**Kick-off: floor-standing band saw for meat and bone**

Butchers' shops in North America need a saw that portions fresh and frozen meat on the bone into equal slices. We plan 800 a year.

**Cutting**
- Runs the endless blade our customers stock: 3607 x 16 x 0.56 mm, 3 teeth an inch. Rewelded blades may be 8 mm longer or shorter.
- Blade speed 18 to 23 m/s, held against a cutting pull of 90 N.
- Passes a piece 450 mm high, with 350 mm clear behind the blade.
- Slices from 10 to 300 mm, repeatable, with 150 N pressed against whatever sets the thickness.
- Meat travels at least 500 mm through the cut. With 350 N of meat aboard, moving it takes no more than 30 N. Feed pressure on the blade reaches 100 N.
- The blade is covered above the meat. The cover is set with one hand, with at most 100 N, and stays put.

**Place and duty**
- Work surface level with the shop's 850 mm benches, with 20 mm of levelling.
- Works under a 2.5 m ceiling. Mass at most 230 kg, for delivery lifts.
- Does not tip with 350 N at the edge of the work surface.
- 230 V three-phase, 60 Hz, on a NEMA L15-20 outlet. No restart by itself after a power cut.
- 2,000 running hours on the main bearings.
- Washed daily with water and detergent. Whatever meat or sawdust reaches comes off without tools or can be washed in place. It holds at least 8 litres of sawdust.

**Making**
We are a sheet-metal and welding shop with some machining. Castings can come from simple patterns, but the budget allows very few dedicated forming tools.

# The design

**What the blade length decides**

The band is given, so pulley diameter and pulley spacing trade against each other. The column and its guard take 49 mm between the column's front and the rear run of the band. A reach of 350 mm therefore needs pulleys of about 400 mm. The table and lower guide take 122 mm above the lower pulley, and the head's cover 13 mm below the upper one.

With 500 mm pulleys the centres come to 1017 mm, which leaves only 382 mm for meat, so they fail the 450 mm. With 400 mm pulleys the reach is 351 mm, with nothing in hand, and the band bends harder. I take 450 mm at 1096 mm centres: 401 mm reach and 511 mm height. Bending stress in the band is 205,000 x 0.56 / 450 = 255 MPa.

**Turning a 450 mm pulley at the right speed**

A four-pole motor turns at 1725 rpm. Direct drive would need a pulley of 255 mm or less to stay under 23 m/s, which kills the reach. An eight-pole motor has the right speed, but at this power it is a much larger and heavier frame. A belt would need its own tensioning and a dry guard. I choose a 23-tooth pinion and a 45-tooth gear, module 2.5, in a closed, greased case. The pulley turns at 882 rpm and the band runs at 20.8 m/s.

A pull of 90 N at 20.8 m/s is 1.87 kW, so 1.5 kW is too little. A 2.2 kW motor gives 2200 / 20.8 = 106 N before losses.

Each pulley overhangs two 6205 bearings. Both strands pull 1440 N, and the front bearing sees 1440 x 91.5 / 57 = 2.31 kN. Gear force raises that to about 2.53 kN on the lower shaft. Life is (14 / 2.53)³ million turns, or about 3,200 hours.

**Keeping tension when the band changes length**

A screw that fixes the pulley's position is the simple answer. But one millimetre of growth in a 3607 mm band relieves 57 MPa, and the working tension is only 92 MPa (720 N on 14 x 0.56 mm). Warming by 25 K does that.

So motor, gears and lower pulley swing together on a 16 mm pin at the column and hang in the band. Their weight gives an estimated 80 N m. A spring of 446 N on a rod 290 mm from the pin adds 129 N m. With the pulley 145 mm from the pin, each strand gets (80 + 129) / 0.145 / 2 = 720 N. A band 8 mm longer loses about 100 N of that.

A hollow bronze screw round the rod lifts the drive by 10 mm to slacken the band. If a blade breaks, the rod's nut lands on this screw after 10 mm. The shock is estimated at up to 7 kN, which is why the pin joining rod and gear case is 16 mm thick and seated 44 mm deep.

**Moving the meat past the blade**

A plain sliding table with friction of 0.2 would take 70 N for 350 N of meat. The carriage instead rolls on four ball bearings in a folded track. The track's lips stand 1 mm above the bearings and stop the carriage from tipping. Two more bearings lie flat in a centre rail and steer it. The stroke is 602 mm between rubber stops. At the left end the carriage's fence has passed the whole band, so the cut is finished. A quarter turn of a stop lets the carriage roll off for washing.

**Setting the slice**

A gauge plate slides on a 16 mm rod beside the right table. A clamp screw would need a second hand at every change, so a sprung lever cocks on the rod instead. The frame pushes it 27 mm off the rod's axis and the lever is 4 mm thick, so it grips when friction exceeds 4 / (2 x 27) = 0.07. The plate can stand 4 to 417 mm behind the band, and the column lets slices of up to 401 mm pass. A cast pusher riding on the carriage's fence holds the last short end.

**Guarding the bare band**

The upper guide and its guard hang on a 20 mm square bar. A clamped bar drops when released, so a sprung acetal pad holds it by friction. Two springs of 63 N give about 50 N of friction against a weight of 37 N. Fat on the bar can drop friction below the weight, so a constant-force spring must carry the guide. Its place and its fixing to the bar have to be worked out. The bar is one piece and rises through its housing, which the ceiling allows.

Slotted, hardened guides above and below the cut stop the band twisting. They end behind the teeth, and carbide blocks 0.8 mm behind the band take the feed pressure. The rear run sits in a channel on the column, and a hood covers the scrap pan.

**Materials and making at 800 a year**

- **Stand:** painted 304 tube, sawn and welded. The column, which is left unpainted, and the cross rail have 5 mm walls because they are tapped.
- **Sheet pieces:** 304, laser cut and bent, mostly 1.5 to 4 mm. Holes stay clear of bends and corners get reliefs. This needs no dedicated tools.
- **Carriage deck:** its scalloped front cannot be folded, so it gets a press tool.
- **Scrap pan:** HDPE, vacuum formed over a raised tool, with 8 degrees of draft.
- **Pulleys:** sand-cast iron, machined, crowned by 0.3 mm, balanced and tinned.
- **Gear case:** sand-cast iron, with a rib behind each screw ear to feed it as it freezes.
- **Gauge frame, rod brackets and pusher:** sand-cast A356.
- **Gears:** 42CrMo4, hobbed, induction hardened and ground in the bore.

Motor, bearings, seals, blade, starter, switch, plunger, star knobs and fasteners are bought.

**Order of assembly**

1. Weld the stand; add the column with head and baffle, then the cross rail. Fit feet and electrics.
2. Build the drive on the bench, hang it on its pin and connect the tension rod.
3. Fit the lower panel, upper spindle, slide housing, head lid and guide bar.
4. Fit the pulleys, loop on the band with the drive lifted, then fit guides and column guard.
5. Bolt on the track, fit one stop, roll on the carriage and fit the other stop.
6. Fit tables, pan, gauge plate, cover and pusher.

**Check against the brief**

- **Blade:** met by calculation for 3607 mm and for bands 8 mm longer or shorter. The lifted drive leaves the shortest band 12 mm of slack, and lying over a pulley's 3 mm flange takes 3.14 x 3 = 9 mm. A 4 mm flange would take 13 mm.
- **Speed:** met, 20.8 m/s.
- **Pull:** to be tested. The motor gives 106 N before losses; that leaves 16 N to spare. At a friction of 0.2, 100 N of feed pressure takes 20 N in rubbing on the carbide, and gears and seals take more. The motor can exceed its rating briefly; whether it overheats in steady cutting, and so must be stronger, has to be worked out.
- **Clearance:** met, 511 mm high and 401 mm deep.
- **Slices:** range met, 4 to 401 mm. The scale on the table runs to 300 mm, the thickest slice asked for. The lever's grip at 150 N is to be tested with a greasy rod; if it slips, the frame must push the lever further off the axis. Whether slices repeat is not shown: how far 150 N near the band bends the rod, 415 mm away, and swings the plate must be calculated.
- **Travel:** met, 602 mm. The 30 N push is to be tested.
- **Feed pressure:** not shown. The carbide backs the band only at the guides; how far 100 N bows the band between them in a 450 mm cut, and whether it then twists, is still to be calculated.
- **Blade cover:** missed. Raising it takes about 87 N (37 N of weight and 50 N of friction), or about 50 N once a spring carries the weight; to be tested. The guard covers the band's front and its teeth but is open toward the gauge plate. It stops 47 mm above the table, so low pieces leave some band bare. It must come down to low pieces and close behind the band with short sections that slide into one another, as one long wall would strike the upper pulley. The guard's length and removal, and room for a 10 mm slice, have to be worked out.
- **Table height:** met, 851 mm, with 25 mm in the feet.
- **Ceiling:** met. With guide and feet at their highest the bar reaches 2210 mm.
- **Mass:** met, 195 kg.
- **Tipping:** met by estimate. 350 N at the carriage's front edge, 328 mm ahead of the feet, makes 115 N m against about 500 N m from the saw's weight.
- **Supply and restart:** met. The motor's overload relay is set to 10 A at most, on a 20 A outlet. The contactor drops out in a power cut and needs a new pull on the switch.
- **Bearing life:** met, about 3,200 hours by calculation with a 3607 mm band. Bands 8 mm short pull about 100 N more a strand. If the saw runs only on these, (14 / 2.86)³ million turns is 2,200 hours; with the spring set to 770 N on a 3607 mm band it would be about 1,900. The drive's weight is estimated, so the band's tension must be measured with the brake fitted, and the spring set to give 720 N.
- **Washing:** met. Blade, pulleys, guides, tables, carriage and pan come off by hand; the gauge plate swings up and is washed in place. The guide bar carries fat into its housing, where rinsing from the ends would not clear it, so eight knurled hand screws hold the housing's front plate. With the upper guide off and the bar lowered to its stop, plate, pad and bar come away and the groove is wiped. The spring that is to carry the guide must come off by hand too.
- **Sawdust:** met, about 10 litres.
- **Forming tools:** met, two in all, for the carriage deck and the scrap pan.

Weak spots that remain:

- The cover has no interlock and the band has no brake. The saw must be unplugged before it is opened, and it would not meet EN 12268. Switches on the cover, pan and column guard must cut the motor, and a brake must stop the band before a hand reaches it. The brake's torque and stopping time and the switches' places and wiring have to be worked out.
- For slices under about 8 mm the upper guide must stand above the gauge plate.
- A finger's reach to the band and lower pulley, the lid seal's squeeze and the motor cable's clamping need checking on the first saw. Any gap that lets a finger through must be closed before that saw runs.
- Two bracket bolts seat on cast skin.

**Bare band holds up release**

The model that follows doesn't yet have the switches, the brake, the guard's sliding sections or the guide spring. These and the finger gaps must be settled in it before release. The motor's heating, the band's bow and the gauge plate's swing must be calculated by then too.

design.py (build123d, millimetres) builds the pieces and their assembly, and ends with product, the parts list, where each made piece names the folder of its shop programs. Its other words: bodies: what moves as one, the first standing still; joins: how the copies of a body hold; joints: a tree, each at 0 in the pose drawn; stops: copies that meet at the end of a range; loops: pins that close a linkage; couples: gears, screws, belts and cables; springs: their two ends; cables: drawn only; order: each copy with the way it comes from, and how far; show: about six seconds of the product at work; along: threaded on before the wire is fixed; bends: pressed aside as the other moves; limbs: a latch, tab or flap that bends as part of its piece; carries: the load of its use; yearly: how many are made in a year; spec: the ratings, loads, sizes and flows of such a product; turn: leaves its place by turning. Part 1 of 3:

FILE: design.py
"""Floor-standing meat and bone band saw. x = 0 is the middle of the blade, y = 0 the middle of the front legs."""
from math import acos, cos, degrees, pi, radians, sin, tan

from build123d import *


X, Y, Z = Vector(1, 0, 0), Vector(0, 1, 0), Vector(0, 0, 1)
BASE = (Align.CENTER, Align.CENTER, Align.MIN)
PITCH = {4: 0.7, 5: 0.8, 6: 1, 8: 1.25, 10: 1.5, 12: 1.75, 16: 2}
CLEAR = {4: 4.5, 5: 5.5, 6: 6.6, 8: 9, 10: 11}
SETTING = 2  # added to a screw's diameter where a piece is set on the welded stand
THIN, SHEET, THICK = 1.5, 2.5, 4
DRAFT, STOCK, CHAMFER = 1.5, 2.5, 0.5

# Stand and column
TUBE, WALL, HEAVY, PLUG = 50, 3, 5, 12  # column and cross rail are tapped, so their wall is heavy
LEFT, RIGHT, REAR = -489, 324, 641
LOW_RAIL, TOP_RAIL, LEG_TOP, FOOT_H = 165, 740, 790, 40
RAIL_TOP = TOP_RAIL + TUBE / 2
LEG_L, LONG_L, SIDE_L = LEG_TOP - FOOT_H - 2 * PLUG, RIGHT - LEFT - TUBE, REAR - TUBE
FOOT = [(36, FOOT_H), (9.6, 3), (12, 37)]
COLUMN, COLUMN_X, COLUMN_Z = 100, -107, (57, 1651)
COLUMN_Y = REAR - TUBE / 2 - COLUMN / 2
COLUMN_FRONT, COLUMN_SIDE = COLUMN_Y - COLUMN / 2, COLUMN_X + COLUMN / 2
SEAM_RAIL, CROSS_RAIL = -190, COLUMN_SIDE - TUBE / 2
CROSS_L = COLUMN_FRONT - TUBE / 2
VENT, SLEEVE_D, SLEEVE_HOLE = 6, 14, 14.5
GLAND, CORD_Z, WIRE_Z, MOTOR_CABLE_Z = 20, 1570, (1570, 1510), 260  # M20 x 1.5

# Blade and pulleys
BLADE_W, BLADE_T, BLADE_TEETH, TOOTH_H = 16, 0.56, 426, 2  # 142 x 5/8 x 0.022 in, 3 teeth an inch
PULLEY_R, PULLEY_W, PULLEY_Y, UPPER_Z, LOWER_Z = 225, 30, 340, 1600, 504
BLADE_Y = PULLEY_Y - PULLEY_R
TREAD_W, CROWN, LIP, RIM_R, RIM_BORE, HUB_R = 20, 0.3, 3, 213, 215, 32  # the lip is low, so that a short blade passes over it
SPOKES, SPOKE_W, SPOKE_T, LATCH_R, FIXTURE_R = 6, 32, 12, 22, 150
BALANCE_R, BALANCE_HOLE = 198, (10, 6)  # each pulley is balanced to G6.3 by drilling the ends of its spokes; this hole evens out the latch

# Spindles, measured along x
SEAT, JOURNAL, COLLAR, FIT, SEAL_LAND = 20, 25, 31, 0.01, 24.95  # k5 under the bearings, h11 under the seal
BEARING_D, BEARING_W, BEARING_X = 52, 15, (-99, -42)  # 6205
HOUSING_D, HOUSING_BORE, HOUSING_X, HOUSING_L = 64, BEARING_D + 0.015, -109, 92  # H7: the outer rings slide in
HOUSING_FLANGE, FLANGE_T, SPIGOT, HOUSING_PCD = 96, 8, 5, 80
RING_SPACER, RING_PLAY = (47, 51), 0.2  # a tube between the outer rings
TRACKING_GAP, HOUSING_GASKET = 2, 2.5  # the upper housing stands on four set screws, which tilt it until the blade runs on the crown
SHAFT_LEAD, BORE_LEAD, SEAL_SUNK = (3, 1.25), (1, 0.4), 1  # cones that lead the seal in, along and across
CLIP_D, CLIP_T, CLIP_GROOVE, SEAL_W = 55, 2, 2.15, 7  # DIN 472 52
KEY, KEY_L, KEY_DEEP, KEYWAY, KEY_PLAY = 6, 20, 3.5, 12.8, 0.06  # DIN 6885, D10 in the hubs
GEAR_X, GEAR_W, PINION_W, PINION_L, PINION_HUB, SET_SCREW_Z = -144, 24, 27, 50, 40, 16
MODULE, GEAR_TEETH, PINION_TEETH, BACKLASH = 2.5, 45, 23, 0.15
CENTRES = MODULE * (GEAR_TEETH + PINION_TEETH) / 2
SHAFT_NOSE = [(JOURNAL + FIT, BEARING_W), (COLLAR, BEARING_X[1] - BEARING_X[0] - BEARING_W), (JOURNAL + FIT, BEARING_W),
              (SEAL_LAND, -PULLEY_W / 2 - BEARING_X[1] - BEARING_W), (SEAT - 0.04, PULLEY_W - 0.3), (15, SHEET + 0.6), (SEAT - 0.04, 5)]
UPPER_SHAFT = SHAFT_NOSE
LOWER_SHAFT = [(SEAT - 0.02, GEAR_W - 0.5), (JOURNAL - 0.4, BEARING_X[0] - GEAR_X - GEAR_W)] + SHAFT_NOSE
LOWER_SHAFT_X, SHAFT_THREAD = GEAR_X + 0.5, 14

# Gear case and tension
CASE_R, CASE_WALL, CASE_H, CASE_FLOOR, CASE_COVER, GASKET = 74, 7, 52, 10, 12, 0.5
CASE_X = HOUSING_X + SPIGOT - CASE_H
MOTOR_X, MOTOR_DROP = CASE_X - GASKET - CASE_COVER, 30
MOTOR_SHAFT, MOTOR_SPIGOT, MOTOR_PCD, MOTOR_KEY, MOTOR_KEYWAY = 24, 95, 115, 8, 15.3  # IEC 90 B14
EAR_D, EAR_H, EAR_R = 20, 12, 81
EAR_RIB, EAR_RIB_R, EAR_RIB_BLEND = 4, 20, 8  # a rib inside the wall feeds each ear from the floor as the casting freezes
PIVOT_ARM, ROD_ARM, ARM_R, PIVOT_D, TENSION_PIN = 145, 145, 18, 16, 16  # the tension pin catches the drive when a blade breaks
PIVOT_Y, ROD_Y, ROD_HOLE, SLACK = PULLEY_Y + PIVOT_ARM, PULLEY_Y - ROD_ARM, 10.3, 4
FORK_T, FORK_W, FORK_GAP = 6, 50, CASE_H + 0.6
PIVOT_PIN = [(22, 4), (PIVOT_D - 0.05, FORK_GAP + 2 * FORK_T + 0.5), (12, 1.35), (PIVOT_D - 0.05, 4)]
EYE_SIZE, EYE_BELOW, EYE_SOCKET, EYE_SLOT = (16, 30, 55), 20, 15, (TENSION_PIN + 3.2, TENSION_PIN + 0.2)
TENSION_SPRING = {"wire": 4, "outer": 24, "active_coils": 22, "free_length": 175, "fitted_length": 140}  # with the drive's weight, 720 N a strand
ROD_LIFT, ROD_FREE = round((PIVOT_ARM + ROD_ARM) * sin(radians(SLACK)), 1), 10  # the free travel takes up a blade that is 10 longer
JACK, JACK_HEAD, HANDLE_D, STOP_TUBE = 16, (36, 26), 8, (11, 15)
JACK_STEPS = [(JACK, 44), (13, 4), JACK_HEAD]
JACK_L = sum(length for _, length in JACK_STEPS)
NUT_HOLE, NUT_Z, NUT_RELIEF, SEAT_T, THRUST_T = 24, (TOP_RAIL - 28, TOP_RAIL + 28), (17, 26), 2.5, 1.5
NUT_STEPS = [(NUT_HOLE - 0.1, NUT_Z[1] - NUT_Z[0])]
KNOB_TOP, SPRING_TOP = NUT_Z[1] + JACK_HEAD[1], NUT_Z[0] - SEAT_T
SPRING_SEAT = SPRING_TOP - TENSION_SPRING["fitted_length"]

# Head, baffle and cover
HEAD_X, HEAD_Y, HEAD_Z = (-192, -34.5), (140, COLUMN_FRONT), (1450, 1655)
LID_RIM, LID_PLAY, LID_SCREW_X, LID_SCREW_Y = 24, 0.5, -181, (200, 450)
LID_SCREW = [(4, 5), (5.5, 2.5), (8.5, 2.4)]  # DIN 923 M4: it comes tight on its shoulder, which pins the lid's rim
LID_GAP, FOAM_T, FOAM_W = 4, 6, 12  # the foam is squeezed by a third
SWITCH_X, SWITCH_Z, SWITCH_D, SWITCH_PULL = -155, 1508, 22, 6
STARTER_AT, STARTER_L, STARTER_HOLES, FUSE_AT, EARTH_AT, DRAIN_AT = (-110, 275), 110, 125, (-160, 360), (-150, 410), (-70, 400)
COVER_X, COVER_Y, COVER_Z = (HEAD_X[1] + SHEET, 52), (66, 606), (1362, 1882)
BAFFLE_Y, BAFFLE_SILL, GUIDE_NOTCH, GUARD_NOTCH = (65, 638), (138, 530), (88, 1456), 1385
HINGE_PIN, HINGE_Z, HINGE_OUT, LUG_R, LUG_TAIL = [(20, 25), (7.9, 12)], (1450, 1750), 13, 9, 18
HINGE_X, HINGE_Y = COVER_X[0] + HINGE_PIN[0][0] / 2, COVER_Y[1] + HINGE_OUT
LATCH_Z, LATCH_W, LATCH_T, LATCH_PLAY, RIVET_X, RIVET_PITCH = 1551, 34, 0.8, 0.7, 42, 20  # the latch lies between the slide plate's hand screws

# Slide bar and guides
BAR, BAR_X, BAR_Y, BAR_Z, BAR_STOP = 20, -70, BLADE_Y, (1045, 1825), 1770
SLIDE_W, SLIDE_D, SLIDE_Z, SLIDE_PLAY, PLATE_T, SHIM = 50, 63, (1452, 1650), 0.2, 5, 1
SLIDE_FRONT, SLIDE_MID, SLIDE_H = HEAD_Y[0] - SHIM - SLIDE_D, sum(SLIDE_Z) / 2, SLIDE_Z[1] - SLIDE_Z[0]
PLATE_SCREWS = [(x, z) for x in (-18, 18) for z in (-89, -65, 65, 89)]
PAD_SCREWS, SLIDE_SCREWS, PLATE_THREAD, PAD_GAP, PAD_POCKET = (-77, 77), (-65, 0, 65), 13, 0.5, 10.5
PAD_SPRING = {"wire": 1.4, "outer": 9.5, "active_coils": 8, "free_length": 28, "fitted_length": 20}  # 63 N each, and 12 N more for each turn of its screw
PAD_T, PAD_SCREW_IN = BAR_Y - BAR / 2 - SLIDE_FRONT - PAD_GAP, 4
PAD_SEAT = PAD_SCREW_IN + PAD_SPRING["fitted_length"] - PAD_GAP
GUIDE_Z, GUIDE_Y, GUARD_SCREWS = 1013, (97, 122), [(5, 25), (5, 57)]
KNOB_Z, KNOB_H = 53, 16  # the knob is low, so that the pusher passes in front of it
GUIDE_OUTLINE = [(-88, 32), (-48, 32), (-42, 3), (17, 3), (17, 70), (-38, 70), (-47, 79), (-88, 79)]
GUIDE_TOP = GUIDE_Z + GUIDE_OUTLINE[-1][1]
SLOT_W, CARBIDE, CARBIDE_L, BACK_GAP = 0.8, 6, 10, 0.8
INSERT_X, INSERT_W, INSERT_H, INSERT_SCREW = (-32, 2), 10, 14, -23  # the saw guides end behind the set teeth
CARBIDE_X, SLOT_END, SLOT_Y = -BLADE_W / 2 - BACK_GAP - CARBIDE / 2, -10, BLADE_Y - BLADE_T / 2
GUARD_X, GUARD_H = (-17, 21), 470
LOWER_GUIDE_X, LOWER_GUIDE_W, LOWER_FOOT, LOWER_NECK, LOWER_INSERT = (-105, 40), 20, 22, -46, 55
CHEEK, CHEEK_SLOT, GUIDE_DOWELS, GUIDE_STUD = (5, 20), 3, (-96, -70), -84
THROAT_T, THROAT_END, THROAT_LEG, THROAT_SCREW, THROAT_SLOT = 15, 45, 24, (26, 30), (2.5, 10)
SCRAPER_X, SCRAPER_W, SCRAPER_T, SCRAPER_SCREW = -2.5, 13, 0.5, 10
WIPER_FOOT, WIPER_T, WIPER_HOLES, WIPER_DROP, WIPER_LEAN = (-50, -5), 0.8, (-39, -15), 22, -10  # near the top, where the blade leaves the tread bare
TONGUE_L, TONGUE_W, TONGUE_SLOPE = 110, 16, 15
TONGUE_REACH, TONGUE_DROP = TONGUE_L * cos(radians(TONGUE_SLOPE)), TONGUE_L * sin(radians(TONGUE_SLOPE))
WIPER = Pos(0, PULLEY_Y, LOWER_Z) * Rot(-WIPER_LEAN, 0, 0) * Pos(0, -TONGUE_REACH, PULLEY_R + TONGUE_DROP)
WIPER_STUDS = [tuple((WIPER * Pos(0, y, -WIPER_DROP)).position)[1:] for y in WIPER_HOLES]
COLUMN_GUARD_Z, GUARD_STUD_Y, GUARD_STUD_Z, KEYHOLE = (767, 1365), 553, (950, 1280), 10
GUARD_STUD = [(5, 7), (7, 2), (11, 2.7)]  # DIN 923 M5

# Lower panel and scrap pan
PANEL_Y, PANEL_Z, PANEL_RIM, PANEL_FACE = (60, 614), (62, 763), 26, COLUMN_SIDE + SHEET
HOOD_X, HOOD_Y, HOOD_SLOT, HOOD_WINDOW = 98, (80, 594), 8, 12  # keeps fingers out of the pan
PAN_GROOVE, SHIELD_D, SHIELD_T = 4, 96, 3
PANEL_SCREWS = [(220, TOP_RAIL), (COLUMN_Y, 380), (COLUMN_Y, 650)]
PAN_W, PAN_DEEP, PAN_Z, PAN_T, PAN_FLANGE, PAN_DRAFT, PAN_R = 494, 153, (84, 753), 3, 548, 8, 25
PAN_RIBS, PAN_RIB, PAN_GRIP, PAN_GRIP_Z = 286, 4, (134, 44, 10), 336
PAN_WALL_Z = 250  # the inner wall passes under the pulley, and makes a bin of 10 litres
PAN_CLIP_X, PAN_CLIP_W, PAN_CLIP_RIVETS = 8, 30, (16, 30)

# Tables
TABLE_Z, TABLE_Y, TABLE_X, SEAM_X, TABLE_RIM, TABLE_LIP = 851, (107, 650), (-595, 380), -163, 15, 18
THROAT_NOTCH, NOTCH_R, COLUMN_NOTCH = (-66, 47, 121), 6, (20, 500)
UNDER_TABLE = TABLE_Z - SHEET
TICKS, TICK_PITCH, TICK_X, TICK = 30, 10, 340, 0.3
POST_D, SOCKET_D, SOCKET_BORE, SOCKET_H, SOCKET_SCREW, RIB_Y, RIB_H = 16, 30, 16.5, 32, 9, 290, 22  # the posts are welded on the rails
SOCKETS = [(LEFT, 200), (LEFT, 570), (RIGHT, 150), (RIGHT, 570)]
POSTS = SOCKETS + [(SEAM_RAIL, y) for _, y in SOCKETS[:2]] + [(CROSS_RAIL, 470)]
TRAY_X, TRAY_Y, TRAY_H = (-497, -135), (76, 126), (22, 67)

# Track and carriage
TRACK_X, TRACK_Y, TRACK_H, TRACK_LIP = (-585, 425), (-237, 72), 32, 24
FLOOR_Z = LEG_TOP + SHEET
CENTRE_Y, CENTRE_GAP, CENTRE_H = -129, 26.6, 30
BRACE_W, BRACE_Z, BRACE_REACH = 35, 638, 140
ROLLER_D, ROLLER_W, ROLLER_X, ROLLER_GAP = 26, 8, (-145, 170), 12  # 6000
ROLLER_Z = FLOOR_Z + ROLLER_D / 2
ROLLER_STUD = [(8, 14), (14, ROLLER_GAP), (10.01, ROLLER_W), (9.6, 1.1), (10.01, 1.5)]
TRUCK_X, TRUCK_Y, TRUCK_Z, TRUCK_DROP = (-180, 270), (TRACK_Y[0] + 28, TRACK_Y[1] - 28), 826, 30
TRUCK_EAR, RAMP_W, RAMP_L, RAMP_ANGLE = 60, 36, 18, 25
STOP_X, STOP_Y, STOP_Z, BUMPER = (-338, 270), -53, 810.5, (25, 25)
STOP_ANGLE, STOP_T, STOP_W, STOP_PIVOT, WAVE_GAP = (60, 30), 5, 40, 45, 0.6
LUG_X, LUG_T, LUG_W, LUG_H, TOMMY = 76, 6, 30, 22, 4
LOCK_AT, LOCK_HOLE_X, LOCK_THROW = (-322, -178), -100, 10
DECK_X, DECK_Y, DECK_DROP, DECK_ROUND, DECK_BEND = (-215, 394), (-328, 103), 22, 14, 5
DECK_RIM = 18  # stiffens the edge beside the blade
FENCE_H, FENCE_Y, TAB = 59, (-308, 80), (46, 34)
SCALLOP_X, SCALLOP_PITCH, SCALLOP_W, SCALLOP_DEEP, SCALLOP_R = 84, 152, 112, 18, 25
PUSHER_Y, PUSHER_X, PUSHER_TOP, PUSHER_T, SHOE, SHOE_L, GROOVE = -16, (-184, 48), 68, 6, (28, -28, 10), 132, 3.5
SHOE_LIP = 2.5

# Gauge plate, measured from the rod's axis and the back of its face
ROD_X, ROD_Z, ROD_D, BRACKET_Y, BRACKET_T, BRACKET_R = 415, 808, 16, (102, REAR), 16, 21
ROD_OVER, ROD_END, BRACKET_SEAT, GAUGE_Y = 18, 6, 4, 406.5
ROD_L = BRACKET_Y[1] - BRACKET_Y[0] + 2 * ROD_OVER
SPACER = [(25, LEG_TOP - RAIL_TOP)]
FACE_X, FACE_Z, FACE_FOOT, FACE_STUDS = (-430, -15), (TABLE_Z - ROD_Z, 222), 82, [(-390, 130), (-230, 130), (-70, 130)]
WEB_T, GAUGE_HUB, LEVER_SLOT, SLOT_ROOF, TAIL_L, TAIL_DROP = 6, (-10.5, 55), (7, 38), 20, 93, 28
HANDLE_AT, HEEL_X, LEVER_Y, LEVER_HOLE, LEVER_COCK = (53, 20, 35), -27, 13, 16.5, 6
HEEL_Y = LEVER_Y - HEEL_X * tan(radians(LEVER_COCK)) - THICK / 2 / cos(radians(LEVER_COCK))
LEVER_STOP, BUSH = (16, HEEL_Y + THICK + 3, 10), (18, 15)  # a pin stops the lever where it stands square to the rod
LOCK_SPRING = {"wire": 2, "outer": 23, "active_coils": 4, "free_length": 32, "fitted_length": 21.8}


def at(origin, z=Z, x=None):
    return Plane(origin=Vector(origin), x_dir=x, z_dir=z).location


def about(part, origin):
    with BuildPart() as piece:
        add(origin.inverse() * part)
    return piece.part


def polar(radius, angle, x=0):
    return x + radius * cos(radians(angle)), radius * sin(radians(angle))


def block(x, y, z, mode=Mode.ADD):
    with Locations((min(x), min(y), min(z))):
        Box(abs(x[1] - x[0]), abs(y[1] - y[0]), abs(z[1] - z[0]), align=Align.MIN, mode=mode)


def rounds(points, way, d, length, mode=Mode.ADD):
    with Locations(*[at(p, way) for p in points]):
        Cylinder(d / 2, length, align=BASE, mode=mode)


def holes(points, way, d, depth):
    rounds(points, way, d, depth, Mode.SUBTRACT)


def blind(points, way, d, depth):
    """Drilled holes that end in the drill's point."""
    holes(points, way, d, depth)
    with Locations(*[at(Vector(p) + way * depth, way) for p in points]):
        Cone(d / 2, 0, d / 2 / tan(radians(59)), align=BASE, mode=Mode.SUBTRACT)


def tapped(points, way, d, depth):
    blind(points, way, round(d - PITCH[d], 1), depth + 3 * PITCH[d])
    holes(points, way, d, depth)


def bend_radius(t):
    return 4 * t if t < 1 else t if t < 3 else 1.25 * t if t < 6 else 1.5 * t


def bend_zone(t):
    return bend_radius(t) + t


def strip(points, t, plane=Plane.XY):
    """The section of a bent strip, about its middle line."""
    with BuildSketch(plane) as section:
        with BuildLine():
            FilletPolyline(*points, radius=bend_radius(t) + t / 2)
        trace(line_width=t)
    return section.sketch


def flange(a, b, out, up, leg, t, angle=90, ears=0, r=None):
    """A wall bent up from the edge a to b of a sheet's inner face: leg is its straight length, ears close the corners."""
    a, b, r = Vector(a), Vector(b), r or bend_radius(t)
    along = out.cross(up)
    frame = Plane(min(a, b, key=along.dot) + up * r, out, along)
    with BuildPart() as wall:
        with BuildSketch(Plane.YZ):
            with Locations((-r - t, 0)):
                Rectangle(t, (b - a).length, align=Align.MIN)
        revolve(axis=Axis.Z, revolution_arc=angle)
        with Locations(Rot(0, 0, angle)):
            block((0, leg), (-r - t, -r), (-ears, (b - a).length + ears))
    return frame.location * wall.part


def tray(x, y, z, side, t, sides):
    """A sheet in the plane x[0] with walls that reach to x[1]; side is +1 or -1 along x, sides names the walls."""
    e, face = bend_zone(t), x[0] + side * t
    y0, y1, z0, z1 = y[0] + e, y[1] - e, z[0] + e * ("bottom" in sides), z[1] - e
    edges = {"front": ((y0, z0), (y0, z1), -Y), "rear": ((y1, z0), (y1, z1), Y),
             "top": ((y0, z1), (y1, z1), Z), "bottom": ((y0, z0), (y1, z0), -Z)}
    with BuildPart() as box:
        block((x[0], face), (y0, y1), (z0, z1))
        for a, b, out in map(edges.get, sides):
            add(flange((face, *a), (face, *b), out, X * side, abs(x[1] - x[0]) - e, t, ears=bend_radius(t) - 0.2))
        if "bottom" not in sides:
            block(x, y, (z[0] - e, z[0]), Mode.SUBTRACT)
    return box.part


def turned(steps):
    """A round piece from its diameters and lengths, with both ends chamfered."""
    with BuildPart() as piece:
        z = 0
        for d, length in steps:
            rounds([(0, 0, z)], Z, d, length)
            z += length
        ends = piece.edges().filter_by(GeomType.CIRCLE).sort_by(Axis.Z)
        chamfer([ends[0], ends[-1]], CHAMFER)
    return piece.part


def ring(bore, d, h):
    with BuildPart() as piece:
        Cylinder(d / 2, h, align=BASE)
        Hole(bore / 2)
    return piece.part


def tube(size, length, plane, wall=WALL):
    with BuildPart() as piece:
        with BuildSketch(plane):
            RectangleRounded(size, size, 1.5 * wall)
            RectangleRounded(size - 2 * wall, size - 2 * wall, 0.5 * wall, mode=Mode.SUBTRACT)
        extrude(amount=length)
    return piece.part


def plug(size, t, thread=0, wall=WALL):
    with BuildPart() as piece:
        with BuildSketch():
            RectangleRounded(size, size, 1.5 * wall)
        extrude(amount=t)
        if thread:
            Hole(thread / 2)
    return piece.part

# ---- Stand and column

def bolt_hole(head, way):
    """Through both walls of a tube, with room for a sleeve on the nut's side."""
    holes([head], way, CLEAR[8], WALL)
    holes([Vector(head) + way * TUBE], -way, SLEEVE_HOLE, WALL)


def make_bolt_sleeve():  # keeps the bolt from crushing the tube
    return ring(CLEAR[8], SLEEVE_D, TUBE - WALL)


def make_rear_leg():
    return tube(TUBE, LEG_L, Plane.XY)


def make_front_leg():
    with BuildPart() as leg:
        add(make_rear_leg())
        bolt_hole((0, -TUBE / 2, BRACE_Z - FOOT_H - PLUG), Y)
    return leg.part


def make_foot_plate():
    return plug(TUBE, PLUG, FOOT[2][0])


def make_leg_cap():
    return plug(TUBE, PLUG, 8)


def make_foot():
    return turned(FOOT)


def rail(length, wall=WALL):
    """A rail along y, from the face of the front legs; its only opening is a vent in its underside."""
    with BuildPart() as piece:
        add(tube(TUBE, length, Plane((0, TUBE / 2, 0), X, Y), wall))
        holes([(0, TUBE / 2 + length / 2 + 40, -TUBE / 2)], Z, VENT, wall)
    return piece.part


def make_long_rail():
    return rail(LONG_L)

def make_side_rail():
    return rail(SIDE_L)


def make_cross_rail():
    with BuildPart() as piece:
        add(rail(CROSS_L, HEAVY))
        holes([(0, ROD_Y, TUBE / 2)], -Z, NUT_HOLE, TUBE)
        holes([(x - CROSS_RAIL, SLOT_Y, TUBE / 2) for x in GUIDE_DOWELS], -Z, 6, HEAVY)
        holes([(TUBE / 2, PANEL_SCREWS[0][0], 0)], -X, 5, HEAVY)
    return piece.part


def make_column():
    half = COLUMN / 2
    with BuildPart() as column:
        add(tube(COLUMN, COLUMN_Z[1] - COLUMN_Z[0], Plane.XY.offset(COLUMN_Z[0]), HEAVY))
        holes([(0, half, CORD_Z)], -Y, GLAND, HEAVY)
        holes([(0, -half, z) for z in (*WIRE_Z, MOTOR_CABLE_Z)], Y, GLAND, HEAVY)
        holes([(half, y - COLUMN_Y, z) for y, z in PANEL_SCREWS[1:] + [(GUARD_STUD_Y, z) for z in GUARD_STUD_Z]], -X, 5, HEAVY)
    return column.part


def make_column_cap():
    return plug(COLUMN, THICK, wall=HEAVY)


# ---- Head

def housing_holes(x=0, y=0, start=45):
    return [(x + u, y + v) for u, v in (polar(HOUSING_PCD / 2, a) for a in range(start, 360, 90))]


def make_head():  # front, spindle wall and back; top and floor are welded in all round
    (left, right), (front, rear), t = HEAD_X, HEAD_Y, THICK / 2
    with BuildPart() as head:
        line = [(left, front + t), (right - t, front + t), (right - t, rear - t), (left, rear - t)]
        extrude(strip(line, THICK, Plane.XY.offset(HEAD_Z[0])), HEAD_Z[1] - HEAD_Z[0], Z)
        holes([(right, PULLEY_Y, UPPER_Z)], -X, HOUSING_D + 0.3, THICK)
        holes([(right, y, z) for y, z in housing_holes(PULLEY_Y, UPPER_Z)], -X, CLEAR[6], THICK)
        holes([(BAR_X, front, SLIDE_MID + z) for z in SLIDE_SCREWS], Y, 8 + 1.5 * SETTING, THICK)
        holes([(SWITCH_X, front, SWITCH_Z)], Y, SWITCH_D + 0.5, THICK)
        holes([(COLUMN_X, rear, z) for z in WIRE_Z], -Y, GLAND + 1, THICK)
    return about(head.part, HEAD)


def make_head_top():
    with BuildPart() as top:
        block((HEAD_X[0], HEAD_X[1] - THICK), (HEAD_Y[0] + THICK, HEAD_Y[1] - THICK), (0, THICK))
        fillet(top.edges().filter_by(Axis.Z).group_by(Axis.X)[-1], bend_radius(THICK))
        holes([(LID_SCREW_X, y) for y in LID_SCREW_Y], Z, 4, THICK)
    return top.part


def make_head_floor():
    with BuildPart() as floor:
        add(make_head_top())
        holes([(STARTER_AT[0], STARTER_AT[1] + s * STARTER_HOLES / 2) for s in (-1, 1)], Z, 4, THICK)
        holes([EARTH_AT], Z, 5, THICK)
        holes([FUSE_AT], Z, 12.5, THICK)
        holes([DRAIN_AT], Z, 12, THICK)
    return floor.part


def make_head_lid():
    left, out = HEAD_X[0] - LID_GAP - THIN, THIN + LID_PLAY
    y, z = ((low - out, high + out) for low, high in (HEAD_Y, HEAD_Z))
    with BuildPart() as lid:
        add(tray((left, left + LID_RIM), y, z, 1, THIN, ("front", "rear", "top", "bottom")))
        holes([(LID_SCREW_X, v, z[0]) for v in LID_SCREW_Y], Z, LID_SCREW[1][0] + 0.3, z[1] - z[0])
    return about(lid.part, HEAD)


def make_lid_gasket():
    w, h = (high - low for low, high in (HEAD_Y, HEAD_Z))
    with BuildPart() as gasket:
        with BuildSketch():
            RectangleRounded(w, h, 3)
            RectangleRounded(w - 2 * FOAM_W, h - 2 * FOAM_W, 3, mode=Mode.SUBTRACT)
        extrude(amount=FOAM_T)
    return gasket.part


def make_baffle():
    x, e = (HEAD_X[1], COVER_X[0]), bend_zone(SHEET)
    sill = COVER_Z[0] + e
    with BuildPart() as baffle:
        block(x, BAFFLE_Y, COVER_Z)
        block(x, (GUIDE_NOTCH[0], BAFFLE_SILL[0]), (COVER_Z[0], GUIDE_NOTCH[1]), Mode.SUBTRACT)
        block(x, (BAFFLE_SILL[1], BAFFLE_Y[1]), (COVER_Z[0], GUARD_NOTCH), Mode.SUBTRACT)
        block(x, BAFFLE_SILL, (COVER_Z[0], sill), Mode.SUBTRACT)
        add(flange(*[(x[1], y, sill) for y in BAFFLE_SILL], -Z, X, COVER_X[1] - x[0] - e - 4, SHEET))
        holes([(x[0], PULLEY_Y, UPPER_Z)], X, HOUSING_D + 1, SHEET)
        holes([(x[0], y, z) for y, z in housing_holes(PULLEY_Y, UPPER_Z)], X, CLEAR[6] + 0.4, SHEET)
    return about(baffle.part, HEAD)


def make_cover():
    with BuildPart() as cover:
        add(tray(COVER_X[::-1], COVER_Y, COVER_Z, -1, THIN, ("front", "rear", "top")))
        holes([(RIVET_X, COVER_Y[0], LATCH_Z + s * RIVET_PITCH / 2) for s in (-1, 1)], Y, 4.1, THIN)
    return about(cover.part, HEAD)


def make_hinge_pin():
    return turned(HINGE_PIN)


def make_hinge_lug():  # its tail meets the baffle when the cover stands open
    with BuildPart() as lug:
        with BuildSketch():
            Polygon((-LUG_R, -HINGE_OUT), (LUG_TAIL, -HINGE_OUT), (LUG_TAIL, HINGE_X - COVER_X[0]), (0, LUG_R), (-LUG_R, 0), align=None)
            Circle(LUG_R)
            Circle(HINGE_PIN[1][0] / 2 + 0.25, mode=Mode.SUBTRACT)
        extrude(amount=THICK)
    return lug.part


def make_cover_latch():
    lie, hook = -LATCH_T / 2, HEAD_X[1] - LATCH_PLAY - LATCH_T / 2
    line = [(RIVET_X + 6, lie), (31, lie), (24, -9), (10, -9), (4, -5), (hook, -5), (hook, 9.7), (hook - 11.7, -2)]
    with BuildPart() as latch:
        extrude(strip(line, LATCH_T), LATCH_W / 2, both=True)
        holes([(RIVET_X, 0, s * RIVET_PITCH / 2) for s in (-1, 1)], -Y, 4.1, LATCH_T)
    return latch.part


# ---- Pulleys and spindles

FIXTURE_HOLES = [polar(FIXTURE_R, a) for a in (0, 120, 240)]  # hold the casting down on the mill


def pulley_casting():
    half, slope = PULLEY_W / 2 + STOCK, tan(radians(2 * DRAFT))
    outer, rise = PULLEY_R + LIP + STOCK, half - SPOKE_T / 2
    with BuildPart() as casting:
        with BuildSketch(Plane.XZ) as section:
            Polygon((0, 0), (outer + half * slope, 0), (outer, half), (RIM_R + rise * slope, half), (RIM_R, SPOKE_T / 2),
                    (HUB_R + rise * slope, SPOKE_T / 2), (HUB_R, half), (0, half), align=None)
            fillet(section.vertices().group_by(Axis.Y)[1], 4)
        revolve(axis=Axis.Z)
        with BuildSketch() as windows:
            Circle(RIM_R - 8)
            Circle(HUB_R + 18, mode=Mode.SUBTRACT)
            with PolarLocations(RIM_R / 2, SPOKES):
                Rectangle(RIM_R, SPOKE_W, mode=Mode.SUBTRACT)
            fillet(windows.vertices(), 10)
        extrude(amount=SPOKE_T / 2, taper=-2 * DRAFT, mode=Mode.SUBTRACT)
        mirror(about=Plane.XY)
    return casting.part


def make_pulley():
    half, rim, edge, web = PULLEY_W / 2, PULLEY_R + LIP, PULLEY_R - CROWN, SPOKE_T / 2 + 1
    with BuildPart() as pulley:
        add(pulley_casting())
        with BuildSketch(Plane.XZ):
            with BuildLine():
                side = [(0, half), (RIM_R - 20, half), (RIM_R - 20, web), (RIM_BORE, web), (RIM_BORE, half), (rim, half), (rim, TREAD_W / 2), (edge, TREAD_W / 2)]
                Polyline(*[(r, -z) for r, z in side[::-1]], *side)
                ThreePointArc((edge, TREAD_W / 2), (PULLEY_R, 0), (edge, -TREAD_W / 2))
            make_face()
        revolve(axis=Axis.Z, mode=Mode.INTERSECT)
        Hole(SEAT / 2)
        keyway(KEY, KEYWAY, (-half, half))
        tapped([(-LATCH_R, 0, half)], -Z, 5, 12)
        blind([(-BALANCE_R, 0, SPOKE_T / 2)], -Z, *BALANCE_HOLE)
        holes([(*p, -half) for p in FIXTURE_HOLES], Z, CLEAR[6], PULLEY_W)
    return pulley.part


def make_pulley_latch():  # swings into the shaft's groove and is clamped by a thumb screw; spinning throws its tail out, which shuts it
    groove, boss = SHAFT_NOSE[5][0] / 2 + 0.2, LATCH_R - SEAT / 2 - 0.5
    with BuildPart() as latch:
        with BuildSketch() as outline:
            Polygon((17, -9), (17, 15), (-30, 15), (-58, -21), (-42, -34), (-LATCH_R, -10), (-LATCH_R, 0), (0, 0), (0, -9), align=None)
            fillet([v for v in outline.vertices() if not -25 < v.X < 10], 6)
            with Locations((-LATCH_R, 0)):
                Circle(boss)
                Circle(CLEAR[5] / 2, mode=Mode.SUBTRACT)
            Circle(groove, mode=Mode.SUBTRACT)
            SlotArc(CenterArc((-LATCH_R, 0), LATCH_R, 0, -25, mode=Mode.PRIVATE), 2 * groove, mode=Mode.SUBTRACT)
        extrude(amount=SHEET)
    return latch.part


def keyway(width, to, z):
    block((0, to), (-(width + KEY_PLAY) / 2, (width + KEY_PLAY) / 2), z, Mode.SUBTRACT)


def keyseats(places, d, width, length, depth):
    for z in places:
        with BuildSketch(Plane((d / 2 - depth, 0, z), Z, X)) as seat:
            SlotOverall(length, width)
        extrude(seat.sketch, width, mode=Mode.SUBTRACT)


def shaft_blank(steps):
    with BuildPart() as shaft:
        add(turned(steps))
        end = shaft.edges().filter_by(lambda e: e.geom_type == GeomType.CIRCLE and abs(2 * e.radius - SEAL_LAND) < 0.001).sort_by(Axis.Z)[-1]
        chamfer(end, *SHAFT_LEAD[::-1], reference=next(f for f in shaft.faces().filter_by(Plane.XY) if end in f.edges()))
    return shaft.part


def make_upper_shaft():
    with BuildPart() as shaft:
        add(shaft_blank(UPPER_SHAFT))
        keyseats([-BEARING_X[0]], SEAT, KEY, KEY_L, KEY_DEEP)
    return shaft.part


def make_lower_shaft():
    with BuildPart() as shaft:
        add(shaft_blank(LOWER_SHAFT))
        keyseats([GEAR_X + GEAR_W / 2 - LOWER_SHAFT_X, -LOWER_SHAFT_X], SEAT, KEY, KEY_L, KEY_DEEP)
        tapped([(0, 0, 0)], Z, 6, SHAFT_THREAD)
    return shaft.part


HOUSING = [(HOUSING_D - 0.04, SPIGOT), (HOUSING_FLANGE, FLANGE_T), (HOUSING_D - 0.04, HOUSING_L - SPIGOT - FLANGE_T)]
CLIP_AT = (BEARING_X[0] - HOUSING_X - CLIP_GROOVE, BEARING_X[1] + BEARING_W - HOUSING_X)


def make_bearing_housing():
    with BuildPart() as housing:
        add(turned(HOUSING))
        Hole(HOUSING_BORE / 2)
        with Locations(at((0, 0, 0)), at((0, 0, HOUSING_L), -Z)):
            Cone(HOUSING_BORE / 2 + BORE_LEAD[1], HOUSING_BORE / 2, BORE_LEAD[0], align=BASE, mode=Mode.SUBTRACT)
        holes([(0, 0, z) for z in CLIP_AT], Z, CLIP_D, CLIP_GROOVE)
        holes([(*p, SPIGOT) for p in housing_holes()], Z, CLEAR[6], FLANGE_T)
        holes([(*p, SPIGOT) for p in housing_holes(start=0)], Z, 6, FLANGE_T)
    return housing.part


def make_bearing_spacer():
    return ring(*RING_SPACER, BEARING_X[1] - BEARING_X[0] - BEARING_W - RING_PLAY)


def make_housing_gasket():  # keeps wash water out of the head; it is squeezed by a fifth
    with BuildPart() as gasket:
        add(ring(HOUSING_D, HOUSING_FLANGE, HOUSING_GASKET))
        holes(housing_holes() + housing_holes(start=0), Z, CLEAR[6], HOUSING_GASKET)
    return gasket.part


def teeth(count):
    """The outline of an involute wheel, with a tooth on +x."""
    pitch_r = MODULE * count / 2
    base, root, tip = pitch_r * cos(radians(20)), pitch_r - 1.25 * MODULE, pitch_r + MODULE
    involute = lambda r: tan(acos(base / r)) - acos(base / r)
    half = lambda r: degrees((pi * MODULE / 2 - BACKLASH) / 2 / pitch_r + involute(pitch_r) - involute(r))
    start, step = max(base, root + 0.35 * MODULE), 360 / count
    flank = [(r, half(r)) for r in (start + (tip - start) * k / 4 for k in range(5))]
    toe = half(start) + degrees(0.3 * MODULE / root)
    with BuildLine() as tooth:
        for s in (-1, 1):
            Spline(*[polar(r, s * a) for r, a in flank])
            RadiusArc(polar(start, s * half(start)), polar(root, s * toe), s * 0.5 * MODULE)
        Line(polar(tip, -half(tip)), polar(tip, half(tip)))
        Line(polar(root, toe), polar(root, step - toe))
    return Face(Wire([edge for place in PolarLocations(0, count) for edge in (place * tooth.line).edges()]))


def make_gear():
    with BuildPart() as gear:
        extrude(teeth(GEAR_TEETH), GEAR_W, Z)
        Hole(SEAT / 2)
        keyway(KEY, KEYWAY, (0, GEAR_W))
    return gear.part


def make_pinion():
    with BuildPart() as pinion:
        Cylinder(PINION_HUB / 2, PINION_L, align=BASE)
        extrude(Pos(0, 0, PINION_L) * teeth(PINION_TEETH), PINION_W, -Z)
        Hole(MOTOR_SHAFT / 2)
        keyway(MOTOR_KEY, MOTOR_KEYWAY, (0, PINION_L))
        holes([(0, PINION_HUB / 2, SET_SCREW_Z)], -Y, 6, PINION_HUB / 2)
    return pinion.part


# ---- Gear case (the pulley's axis is z, and the motor lies on +x)

SCREW_EARS = [(a, 0) for a in (-90, -150, 112)] + [(a, CENTRES) for a in (95, 25, -100)]
DOWEL_EARS = [(185, 0), (-20, CENTRES)]
CASE_SCREWS = [polar(EAR_R, *ear) for ear in SCREW_EARS]
CASE_DOWELS = [polar(EAR_R, *ear) for ear in DOWEL_EARS]
CASE_RIBS = [polar(CASE_R - CASE_WALL - EAR_RIB + EAR_RIB_R, *ear) for ear in SCREW_EARS + DOWEL_EARS]
MOTOR_SCREWS = [polar(MOTOR_PCD / 2, a, CENTRES) for a in range(45, 360, 90)]
PIVOT_AT, PIN_AT = polar(PIVOT_ARM, 180 - MOTOR_DROP), polar(ROD_ARM, -MOTOR_DROP)
PIN_L, PIN_SEAT = 80, 44


def case_outline(r, ears=False):
    with BuildSketch() as outline:
        SlotCenterPoint((CENTRES / 2, 0), (CENTRES, 0), 2 * r)
        if ears:
            with Locations(*CASE_SCREWS, *CASE_DOWELS):
                Circle(EAR_D / 2)
    return outline.sketch


def case_room():
    with BuildPart() as room:
        with BuildSketch(Pos(0, 0, -STOCK)):
            add(case_outline(CASE_R - CASE_WALL - EAR_RIB_BLEND))
            with Locations(*CASE_RIBS):
                Circle(EAR_RIB_R + EAR_RIB_BLEND, mode=Mode.SUBTRACT)
            offset(amount=EAR_RIB_BLEND)
        extrude(amount=CASE_H - CASE_FLOOR + STOCK, taper=2)
        fillet(room.edges().group_by(Axis.Z)[-1], 4)
    return room.part


def case_casting():
    parting = Pos(0, 0, -STOCK)
    with BuildPart() as casting:
        with BuildSketch(parting):
            add(case_outline(CASE_R))
            for end in (PIVOT_AT, PIN_AT):
                SlotCenterPoint(Vector(end) * 0.6, end, 2 * ARM_R)
        extrude(amount=CASE_H + 2 * STOCK, taper=DRAFT)
        with BuildSketch(parting):
            with Locations(*CASE_SCREWS, *CASE_DOWELS):
                Circle(EAR_D / 2)
        extrude(amount=EAR_H + STOCK, taper=DRAFT)
        add(case_room(), mode=Mode.SUBTRACT)
    return casting.part


def make_gear_case():
    with BuildPart() as case:
        add(case_casting())
        split(bisect_by=Plane.XY)
        split(bisect_by=Plane.XY.offset(CASE_H), keep=Keep.BOTTOM)
        holes([(0, 0, CASE_H)], -Z, HOUSING_D, CASE_FLOOR + 1)
        holes([(*p, CASE_H) for p in housing_holes()], -Z, 6, CASE_FLOOR + 1)
        holes(CASE_SCREWS, Z, CLEAR[6], EAR_H)
        holes(CASE_DOWELS, Z, 6, EAR_H)
        holes([PIVOT_AT], Z, PIVOT_D, CASE_H)
        holes([PIN_AT], Z, TENSION_PIN, CASE_H)
    return case.part


def make_case_cover():
    with BuildPart() as cover:
        extrude(case_outline(CASE_R, ears=True), CASE_COVER, Z)
        holes([(CENTRES, 0)], Z, MOTOR_SPIGOT, CASE_COVER)
        holes(MOTOR_SCREWS, Z, CLEAR[8], CASE_COVER)
        holes(CASE_SCREWS, Z, 6, CASE_COVER)
        holes(CASE_DOWELS, Z, 6.05, CASE_COVER)
    return cover.part


def make_gasket():
    with BuildPart() as gasket:
        extrude(case_outline(CASE_R, ears=True) - case_outline(CASE_R - CASE_WALL), GASKET, Z)
        holes(CASE_SCREWS + CASE_DOWELS, Z, CLEAR[6], GASKET)
    return gasket.part


def make_pivot_fork():
    side, back = (FORK_GAP + FORK_T) / 2, COLUMN_FRONT - PIVOT_Y - FORK_T / 2
    with BuildPart() as fork:
        extrude(strip([(-side, -24), (-side, back), (side, back), (side, -24)], FORK_T), FORK_W / 2, both=True)
        holes([(-FORK_GAP, 0, 0)], X, PIVOT_D, 2 * FORK_GAP)
    return fork.part


def make_pivot_pin():
    return turned(PIVOT_PIN)


def make_rod_eye():
    w, d, h = EYE_SIZE
    with BuildPart() as eye:
        block((-w / 2, w / 2), (-d / 2, d / 2), (-EYE_BELOW, h - EYE_BELOW))
        with BuildSketch(Plane.YZ):
            SlotOverall(*EYE_SLOT)
        extrude(amount=w, both=True, mode=Mode.SUBTRACT)
        blind([(0, 0, h - EYE_BELOW)], -Z, 10.2, EYE_SOCKET)
    return eye.part


def coil(spring):
    return ring(spring["outer"] - 2 * spring["wire"], spring["outer"], spring["fitted_length"])

def make_tension_spring():
    return coil(TENSION_SPRING)


def make_stop_tube():  # guides the spring, and ends the lift
    return ring(*STOP_TUBE, TENSION_SPRING["fitted_length"] - ROD_LIFT)


def make_tension_sleeve():  # welded through the cross rail, and then tapped in its upper half
    with BuildPart() as sleeve:
        add(turned(NUT_STEPS))
        Hole(JACK / 2)
        blind([(0, 0, 0)], Z, *NUT_RELIEF)
    return sleeve.part


def make_tension_knob():  # a hollow screw round the rod, with two pins for a handle
    with BuildPart() as knob:
        add(turned(JACK_STEPS))
        Hole(ROD_HOLE / 2)
        holes([(-JACK_HEAD[0] / 2, 0, JACK_L - HANDLE_D)], X, HANDLE_D, JACK_HEAD[0])
    return knob.part

# ---- Slide bar, guides, guards and cleaners

def make_slide_housing():
    with BuildPart() as housing:
        block((-SLIDE_W / 2, SLIDE_W / 2), (0, SLIDE_D), (-SLIDE_H / 2, SLIDE_H / 2))
        block((-(BAR + SLIDE_PLAY) / 2, (BAR + SLIDE_PLAY) / 2), (0, BAR_Y + BAR / 2 - SLIDE_FRONT), (-SLIDE_H / 2, SLIDE_H / 2), Mode.SUBTRACT)
        tapped([(x, 0, z) for x, z in PLATE_SCREWS], Y, 5, PLATE_THREAD)
        holes([(0, SLIDE_D, z) for z in SLIDE_SCREWS], -Y, 8, SLIDE_D)
    return housing.part


def make_slide_shim():  # its thickness sets the guide's slot to the blade; it is bedded in sealing compound
    with BuildPart() as shim:
        block((-SLIDE_W / 2, SLIDE_W / 2), (0, SHIM), (-SLIDE_H / 2, SLIDE_H / 2))
        holes([(0, 0, z) for z in SLIDE_SCREWS], Y, CLEAR[8], SHIM)
    return shim.part


def make_slide_plate():
    with BuildPart() as plate:
        with BuildSketch(Plane.XZ):
            RectangleRounded(SLIDE_W + 2, SLIDE_H, 4)
        extrude(amount=PLATE_T)
        holes([(x, 0, z) for x, z in PLATE_SCREWS], -Y, CLEAR[5], PLATE_T)
        holes([(0, 0, z) for z in PAD_SCREWS], -Y, 10, PLATE_T)
    return plate.part


def make_friction_pad():
    with BuildPart() as pad:
        block((-BAR / 2 + 0.2, BAR / 2 - 0.2), (0, PAD_T), (-SLIDE_H / 2 + 4, SLIDE_H / 2 - 4))
        holes([(0, 0, z) for z in PAD_SCREWS], Y, PAD_POCKET, PAD_SEAT)
    return pad.part


def make_pad_spring():
    return coil(PAD_SPRING)


def make_slide_bar():
    with BuildPart() as bar:
        Box(BAR, BAR, BAR_Z[1] - BAR_Z[0], align=BASE)
        holes([(0, -BAR / 2, GUIDE_Z + KNOB_Z - BAR_Z[0])], Y, 8, BAR)
        tapped([(0, BAR / 2, BAR_STOP - BAR_Z[0])], -Y, 6, 12)
    return bar.part


def make_saw_guide():  # the wear part of both guides: its wide hole sets it to the blade, and the carbide lies loose in it, to be turned or changed
    with BuildPart() as guide:
        block(INSERT_X, (-INSERT_W / 2, INSERT_W / 2), (0, INSERT_H))
        block((SLOT_END, INSERT_X[1]), (-SLOT_W / 2, SLOT_W / 2), (0, INSERT_H), Mode.SUBTRACT)
        blind([(CARBIDE_X, 0, INSERT_H)], -Z, CARBIDE + 0.1, CARBIDE_L)
        holes([(INSERT_SCREW, -INSERT_W / 2, INSERT_H / 2)], Y, 5 + SETTING, INSERT_W)
    return guide.part


def make_upper_guide():  # open at the back: with the knob out, it drops off the bar, and comes off the blade to the left and then forward, with its guard
    front, rear = (y - SLOT_Y for y in GUIDE_Y)
    (end, bottom), (left, top), floor = GUIDE_OUTLINE[3], GUIDE_OUTLINE[-1], -INSERT_W / 2
    with BuildPart() as guide:
        with BuildSketch(Plane.XZ.offset(-front)) as outline:
            Polygon(*GUIDE_OUTLINE, align=None)
            fillet(outline.vertices(), 7)
        extrude(amount=rear - front, dir=Y)
        block((BAR_X - BAR / 2 - 0.05, BAR_X + BAR / 2 + 0.05), (BAR_Y - BAR / 2 - SLOT_Y, rear), (0, top), Mode.SUBTRACT)
        block((SLOT_END, end), (floor, rear), (0, top), Mode.SUBTRACT)
        block((left, end), (floor, rear), (0, bottom + INSERT_H + 0.1), Mode.SUBTRACT)
        holes([(BAR_X, front, KNOB_Z)], Y, CLEAR[8], BAR)
        holes([(x, front, z) for x, z in GUARD_SCREWS + [(INSERT_SCREW, bottom + INSERT_H / 2)]], Y, 5, floor - front)
    return guide.part


def make_blade_guard():
    front, side = GUIDE_Y[0] - SLOT_Y - THIN / 2, GUARD_X[1] - THIN / 2
    with BuildPart() as guard:
        extrude(strip([(GUARD_X[0], front), (side, front), (side, GUIDE_Y[1] - SLOT_Y)], THIN), GUARD_H, Z)
        holes([(x, front - THIN, z) for x, z in GUARD_SCREWS], Y, CLEAR[5], 2 * THIN)
    return guard.part


def lower_guide_blank():  # its top fills the table's notch behind the blade, and carries the table's edge
    (left, right), top, nose = LOWER_GUIDE_X, UNDER_TABLE - RAIL_TOP, THROAT_NOTCH[0] + 2
    with BuildPart() as blank:
        with BuildSketch(Plane.XZ) as outline:
            Polygon((left, 0), (right, 0), (right, top), (nose, top), (nose, top - 10), (LOWER_NECK, top - 20), (LOWER_NECK, LOWER_FOOT), (left, LOWER_FOOT), align=None)
            fillet(outline.vertices(), 4)
        extrude(amount=LOWER_GUIDE_W / 2, both=True)
    return blank.part


def lower_guide_pockets():
    """Room for the throat guide, for the blade, and for the saw guide."""
    return [Plane.XZ * Pos(x, z) * RectangleRounded(w, h, r, align=Align.MIN) for x, z, w, h, r in (
        (CHEEK[0], -25, 50, 135, 9), (SLOT_END, CHEEK[1], 30, 90, 9), (INSERT_X[0] - 8, LOWER_INSERT - 0.1, 55, INSERT_H + 0.2, 5.5))]


def make_lower_guide():  # drops over two pins and a stud, and is held by a hand knob
    half, pockets = LOWER_GUIDE_W / 2, lower_guide_pockets()
    with BuildPart() as guide:
        add(lower_guide_blank())
        for pocket in pockets:
            extrude(Pos(0, INSERT_W / 2) * pocket, LOWER_GUIDE_W, -Y, mode=Mode.SUBTRACT)
        block((SLOT_END, CHEEK[0]), (-CHEEK_SLOT / 2, CHEEK_SLOT / 2), (0, LOWER_INSERT), Mode.SUBTRACT)
        holes([(x, 0) for x in GUIDE_DOWELS], Z, 6.1, LOWER_FOOT)
        holes([(GUIDE_STUD, 0)], Z, CLEAR[8], LOWER_FOOT)
        holes([(x, half, z) for x, z in (THROAT_SCREW, (INSERT_SCREW, LOWER_INSERT + INSERT_H / 2))], -Y, 5, half)
        holes([(SCRAPER_X, half, SCRAPER_SCREW)], -Y, 4, LOWER_GUIDE_W)
    return guide.part


def make_throat_guide():  # closes the table's notch round the blade, and swings aside on its thumb screw to free it
    (x, z), half, nose, chin, top = THROAT_SCREW, THROAT_LEG / 2, SLOT_END + 0.5, LOWER_INSERT + INSERT_H + 2, TABLE_Z - RAIL_TOP - 0.3
    with BuildPart() as guide:
        with BuildSketch(Plane.XZ.offset(-INSERT_W / 2)) as outline:
            Polygon((nose, top), (nose, chin), (x - half, chin), (x - half, z - half), (x + half, z - half), (THROAT_END, chin), (THROAT_END, top), align=None)
            fillet([v for v in outline.vertices() if v.X > 0 and v.Y < top - 1], 8)
            fillet(outline.vertices().group_by(Axis.Y)[-1], 3)
        extrude(amount=THROAT_T, dir=-Y)
        block((nose, THROAT_SLOT[1]), (-THROAT_SLOT[0] / 2, THROAT_SLOT[0] / 2), (chin - 8, top), Mode.SUBTRACT)
        holes([(x, INSERT_W / 2, z)], -Y, CLEAR[5], THROAT_T)
    return guide.part


def make_scraper():  # its tip points up, against the blade's run
    lie, tip = -(LOWER_GUIDE_W + SCRAPER_T) / 2, -(BLADE_T + SCRAPER_T) / 2 + 0.08
    with BuildPart() as scraper:
        extrude(strip([(lie, SCRAPER_SCREW + 7), (lie, -3), (lie + 3, -30), (tip, -22)], SCRAPER_T, Plane.YZ), SCRAPER_W / 2, both=True)
        holes([(0, lie - 1, SCRAPER_SCREW)], Y, CLEAR[4], 2)
    return scraper.part


def make_wiper():  # sits on a pin and a stud, under a knurled nut; its tongue presses on the crown of the lower pulley, against its run
    root, (y0, y1), lie = PANEL_FACE + bend_zone(WIPER_T), WIPER_FOOT, WIPER_T / 2
    with BuildPart() as wiper:
        block((root, TONGUE_W / 2), (y0, y1), (0, WIPER_T))
        extrude(strip([(y1, lie), (0, lie), (TONGUE_REACH, lie - TONGUE_DROP)], WIPER_T, Plane.YZ), TONGUE_W / 2, both=True)
        add(flange((root, y0, 0), (root, y1, 0), -X, -Z, WIPER_DROP + 6, WIPER_T))
        holes([(PANEL_FACE, y, -WIPER_DROP) for y in WIPER_HOLES], X, CLEAR[5], WIPER_T)
    return wiper.part


def make_column_guard():
    foot, (neck, head) = THIN / 2, (d for d, _ in GUARD_STUD[1:])
    with BuildPart() as guard:
        extrude(strip([(foot, 10.5), (foot, -13), (70, -13), (70, 21), (2, 52)], THIN), COLUMN_GUARD_Z[1] - COLUMN_GUARD_Z[0], Z)
        with BuildSketch(Plane.YZ):  # keyholes
            for z in GUARD_STUD_Z:
                with Locations((0, z - COLUMN_GUARD_Z[0] - KEYHOLE / 2 - 0.15)):
                    SlotCenterToCenter(KEYHOLE, neck + 0.3, rotation=90)
                    with Locations((0, -KEYHOLE / 2)):
                        Circle(head / 2 + 0.3)
        extrude(amount=THIN, mode=Mode.SUBTRACT)
    return guard.part


# ---- Lower panel and scrap pan

def make_lower_panel():
    e, u, hood = bend_zone(SHEET), HOOD_WINDOW, (PANEL_Z[1] - SHEET, PANEL_Z[1])
    front, bottom, top = PANEL_Y[0] + e, PANEL_Z[0], PANEL_Z[1] - e
    with BuildPart() as panel:
        block((COLUMN_SIDE, PANEL_FACE), (front, PANEL_Y[1]), (bottom, top))
        add(flange((PANEL_FACE, front, bottom + 12), (PANEL_FACE, front, top), -Y, X, PANEL_RIM - e, SHEET))
        add(flange((PANEL_FACE, front + e, bottom), (PANEL_FACE, PANEL_Y[1], bottom), -Z, X, PAN_GROOVE, SHEET, 180))
        add(flange(*[(PANEL_FACE, y, top) for y in HOOD_Y], Z, X, HOOD_X - COLUMN_SIDE - e, SHEET))
        for y in (PULLEY_Y - PULLEY_R, PULLEY_Y + PULLEY_R):
            block((-u, HOOD_X), (y - HOOD_SLOT / 2, y + HOOD_SLOT / 2), hood, Mode.SUBTRACT)
        block((-u, u), (SLOT_Y - u, SLOT_Y + u), hood, Mode.SUBTRACT)
        with BuildSketch(Plane.YZ.offset(COLUMN_SIDE)):
            with Locations((PULLEY_Y, LOWER_Z + 2.5)):
                SlotCenterToCenter(14, HOUSING_D + 3, rotation=90)
        extrude(amount=SHEET, mode=Mode.SUBTRACT)
        holes([(COLUMN_SIDE, *p) for p in PANEL_SCREWS], X, 5 + SETTING, SHEET)
        holes([(x, PULLEY_Y, hood[0]) for x in PAN_CLIP_RIVETS], Z, 4.1, SHEET)
    return about(panel.part, PANEL)


def make_slot_shield():  # stretched over the lower housing, it shuts the panel's slot against fingers and scraps
    return ring(HOUSING_D - 1, SHIELD_D, SHIELD_T)
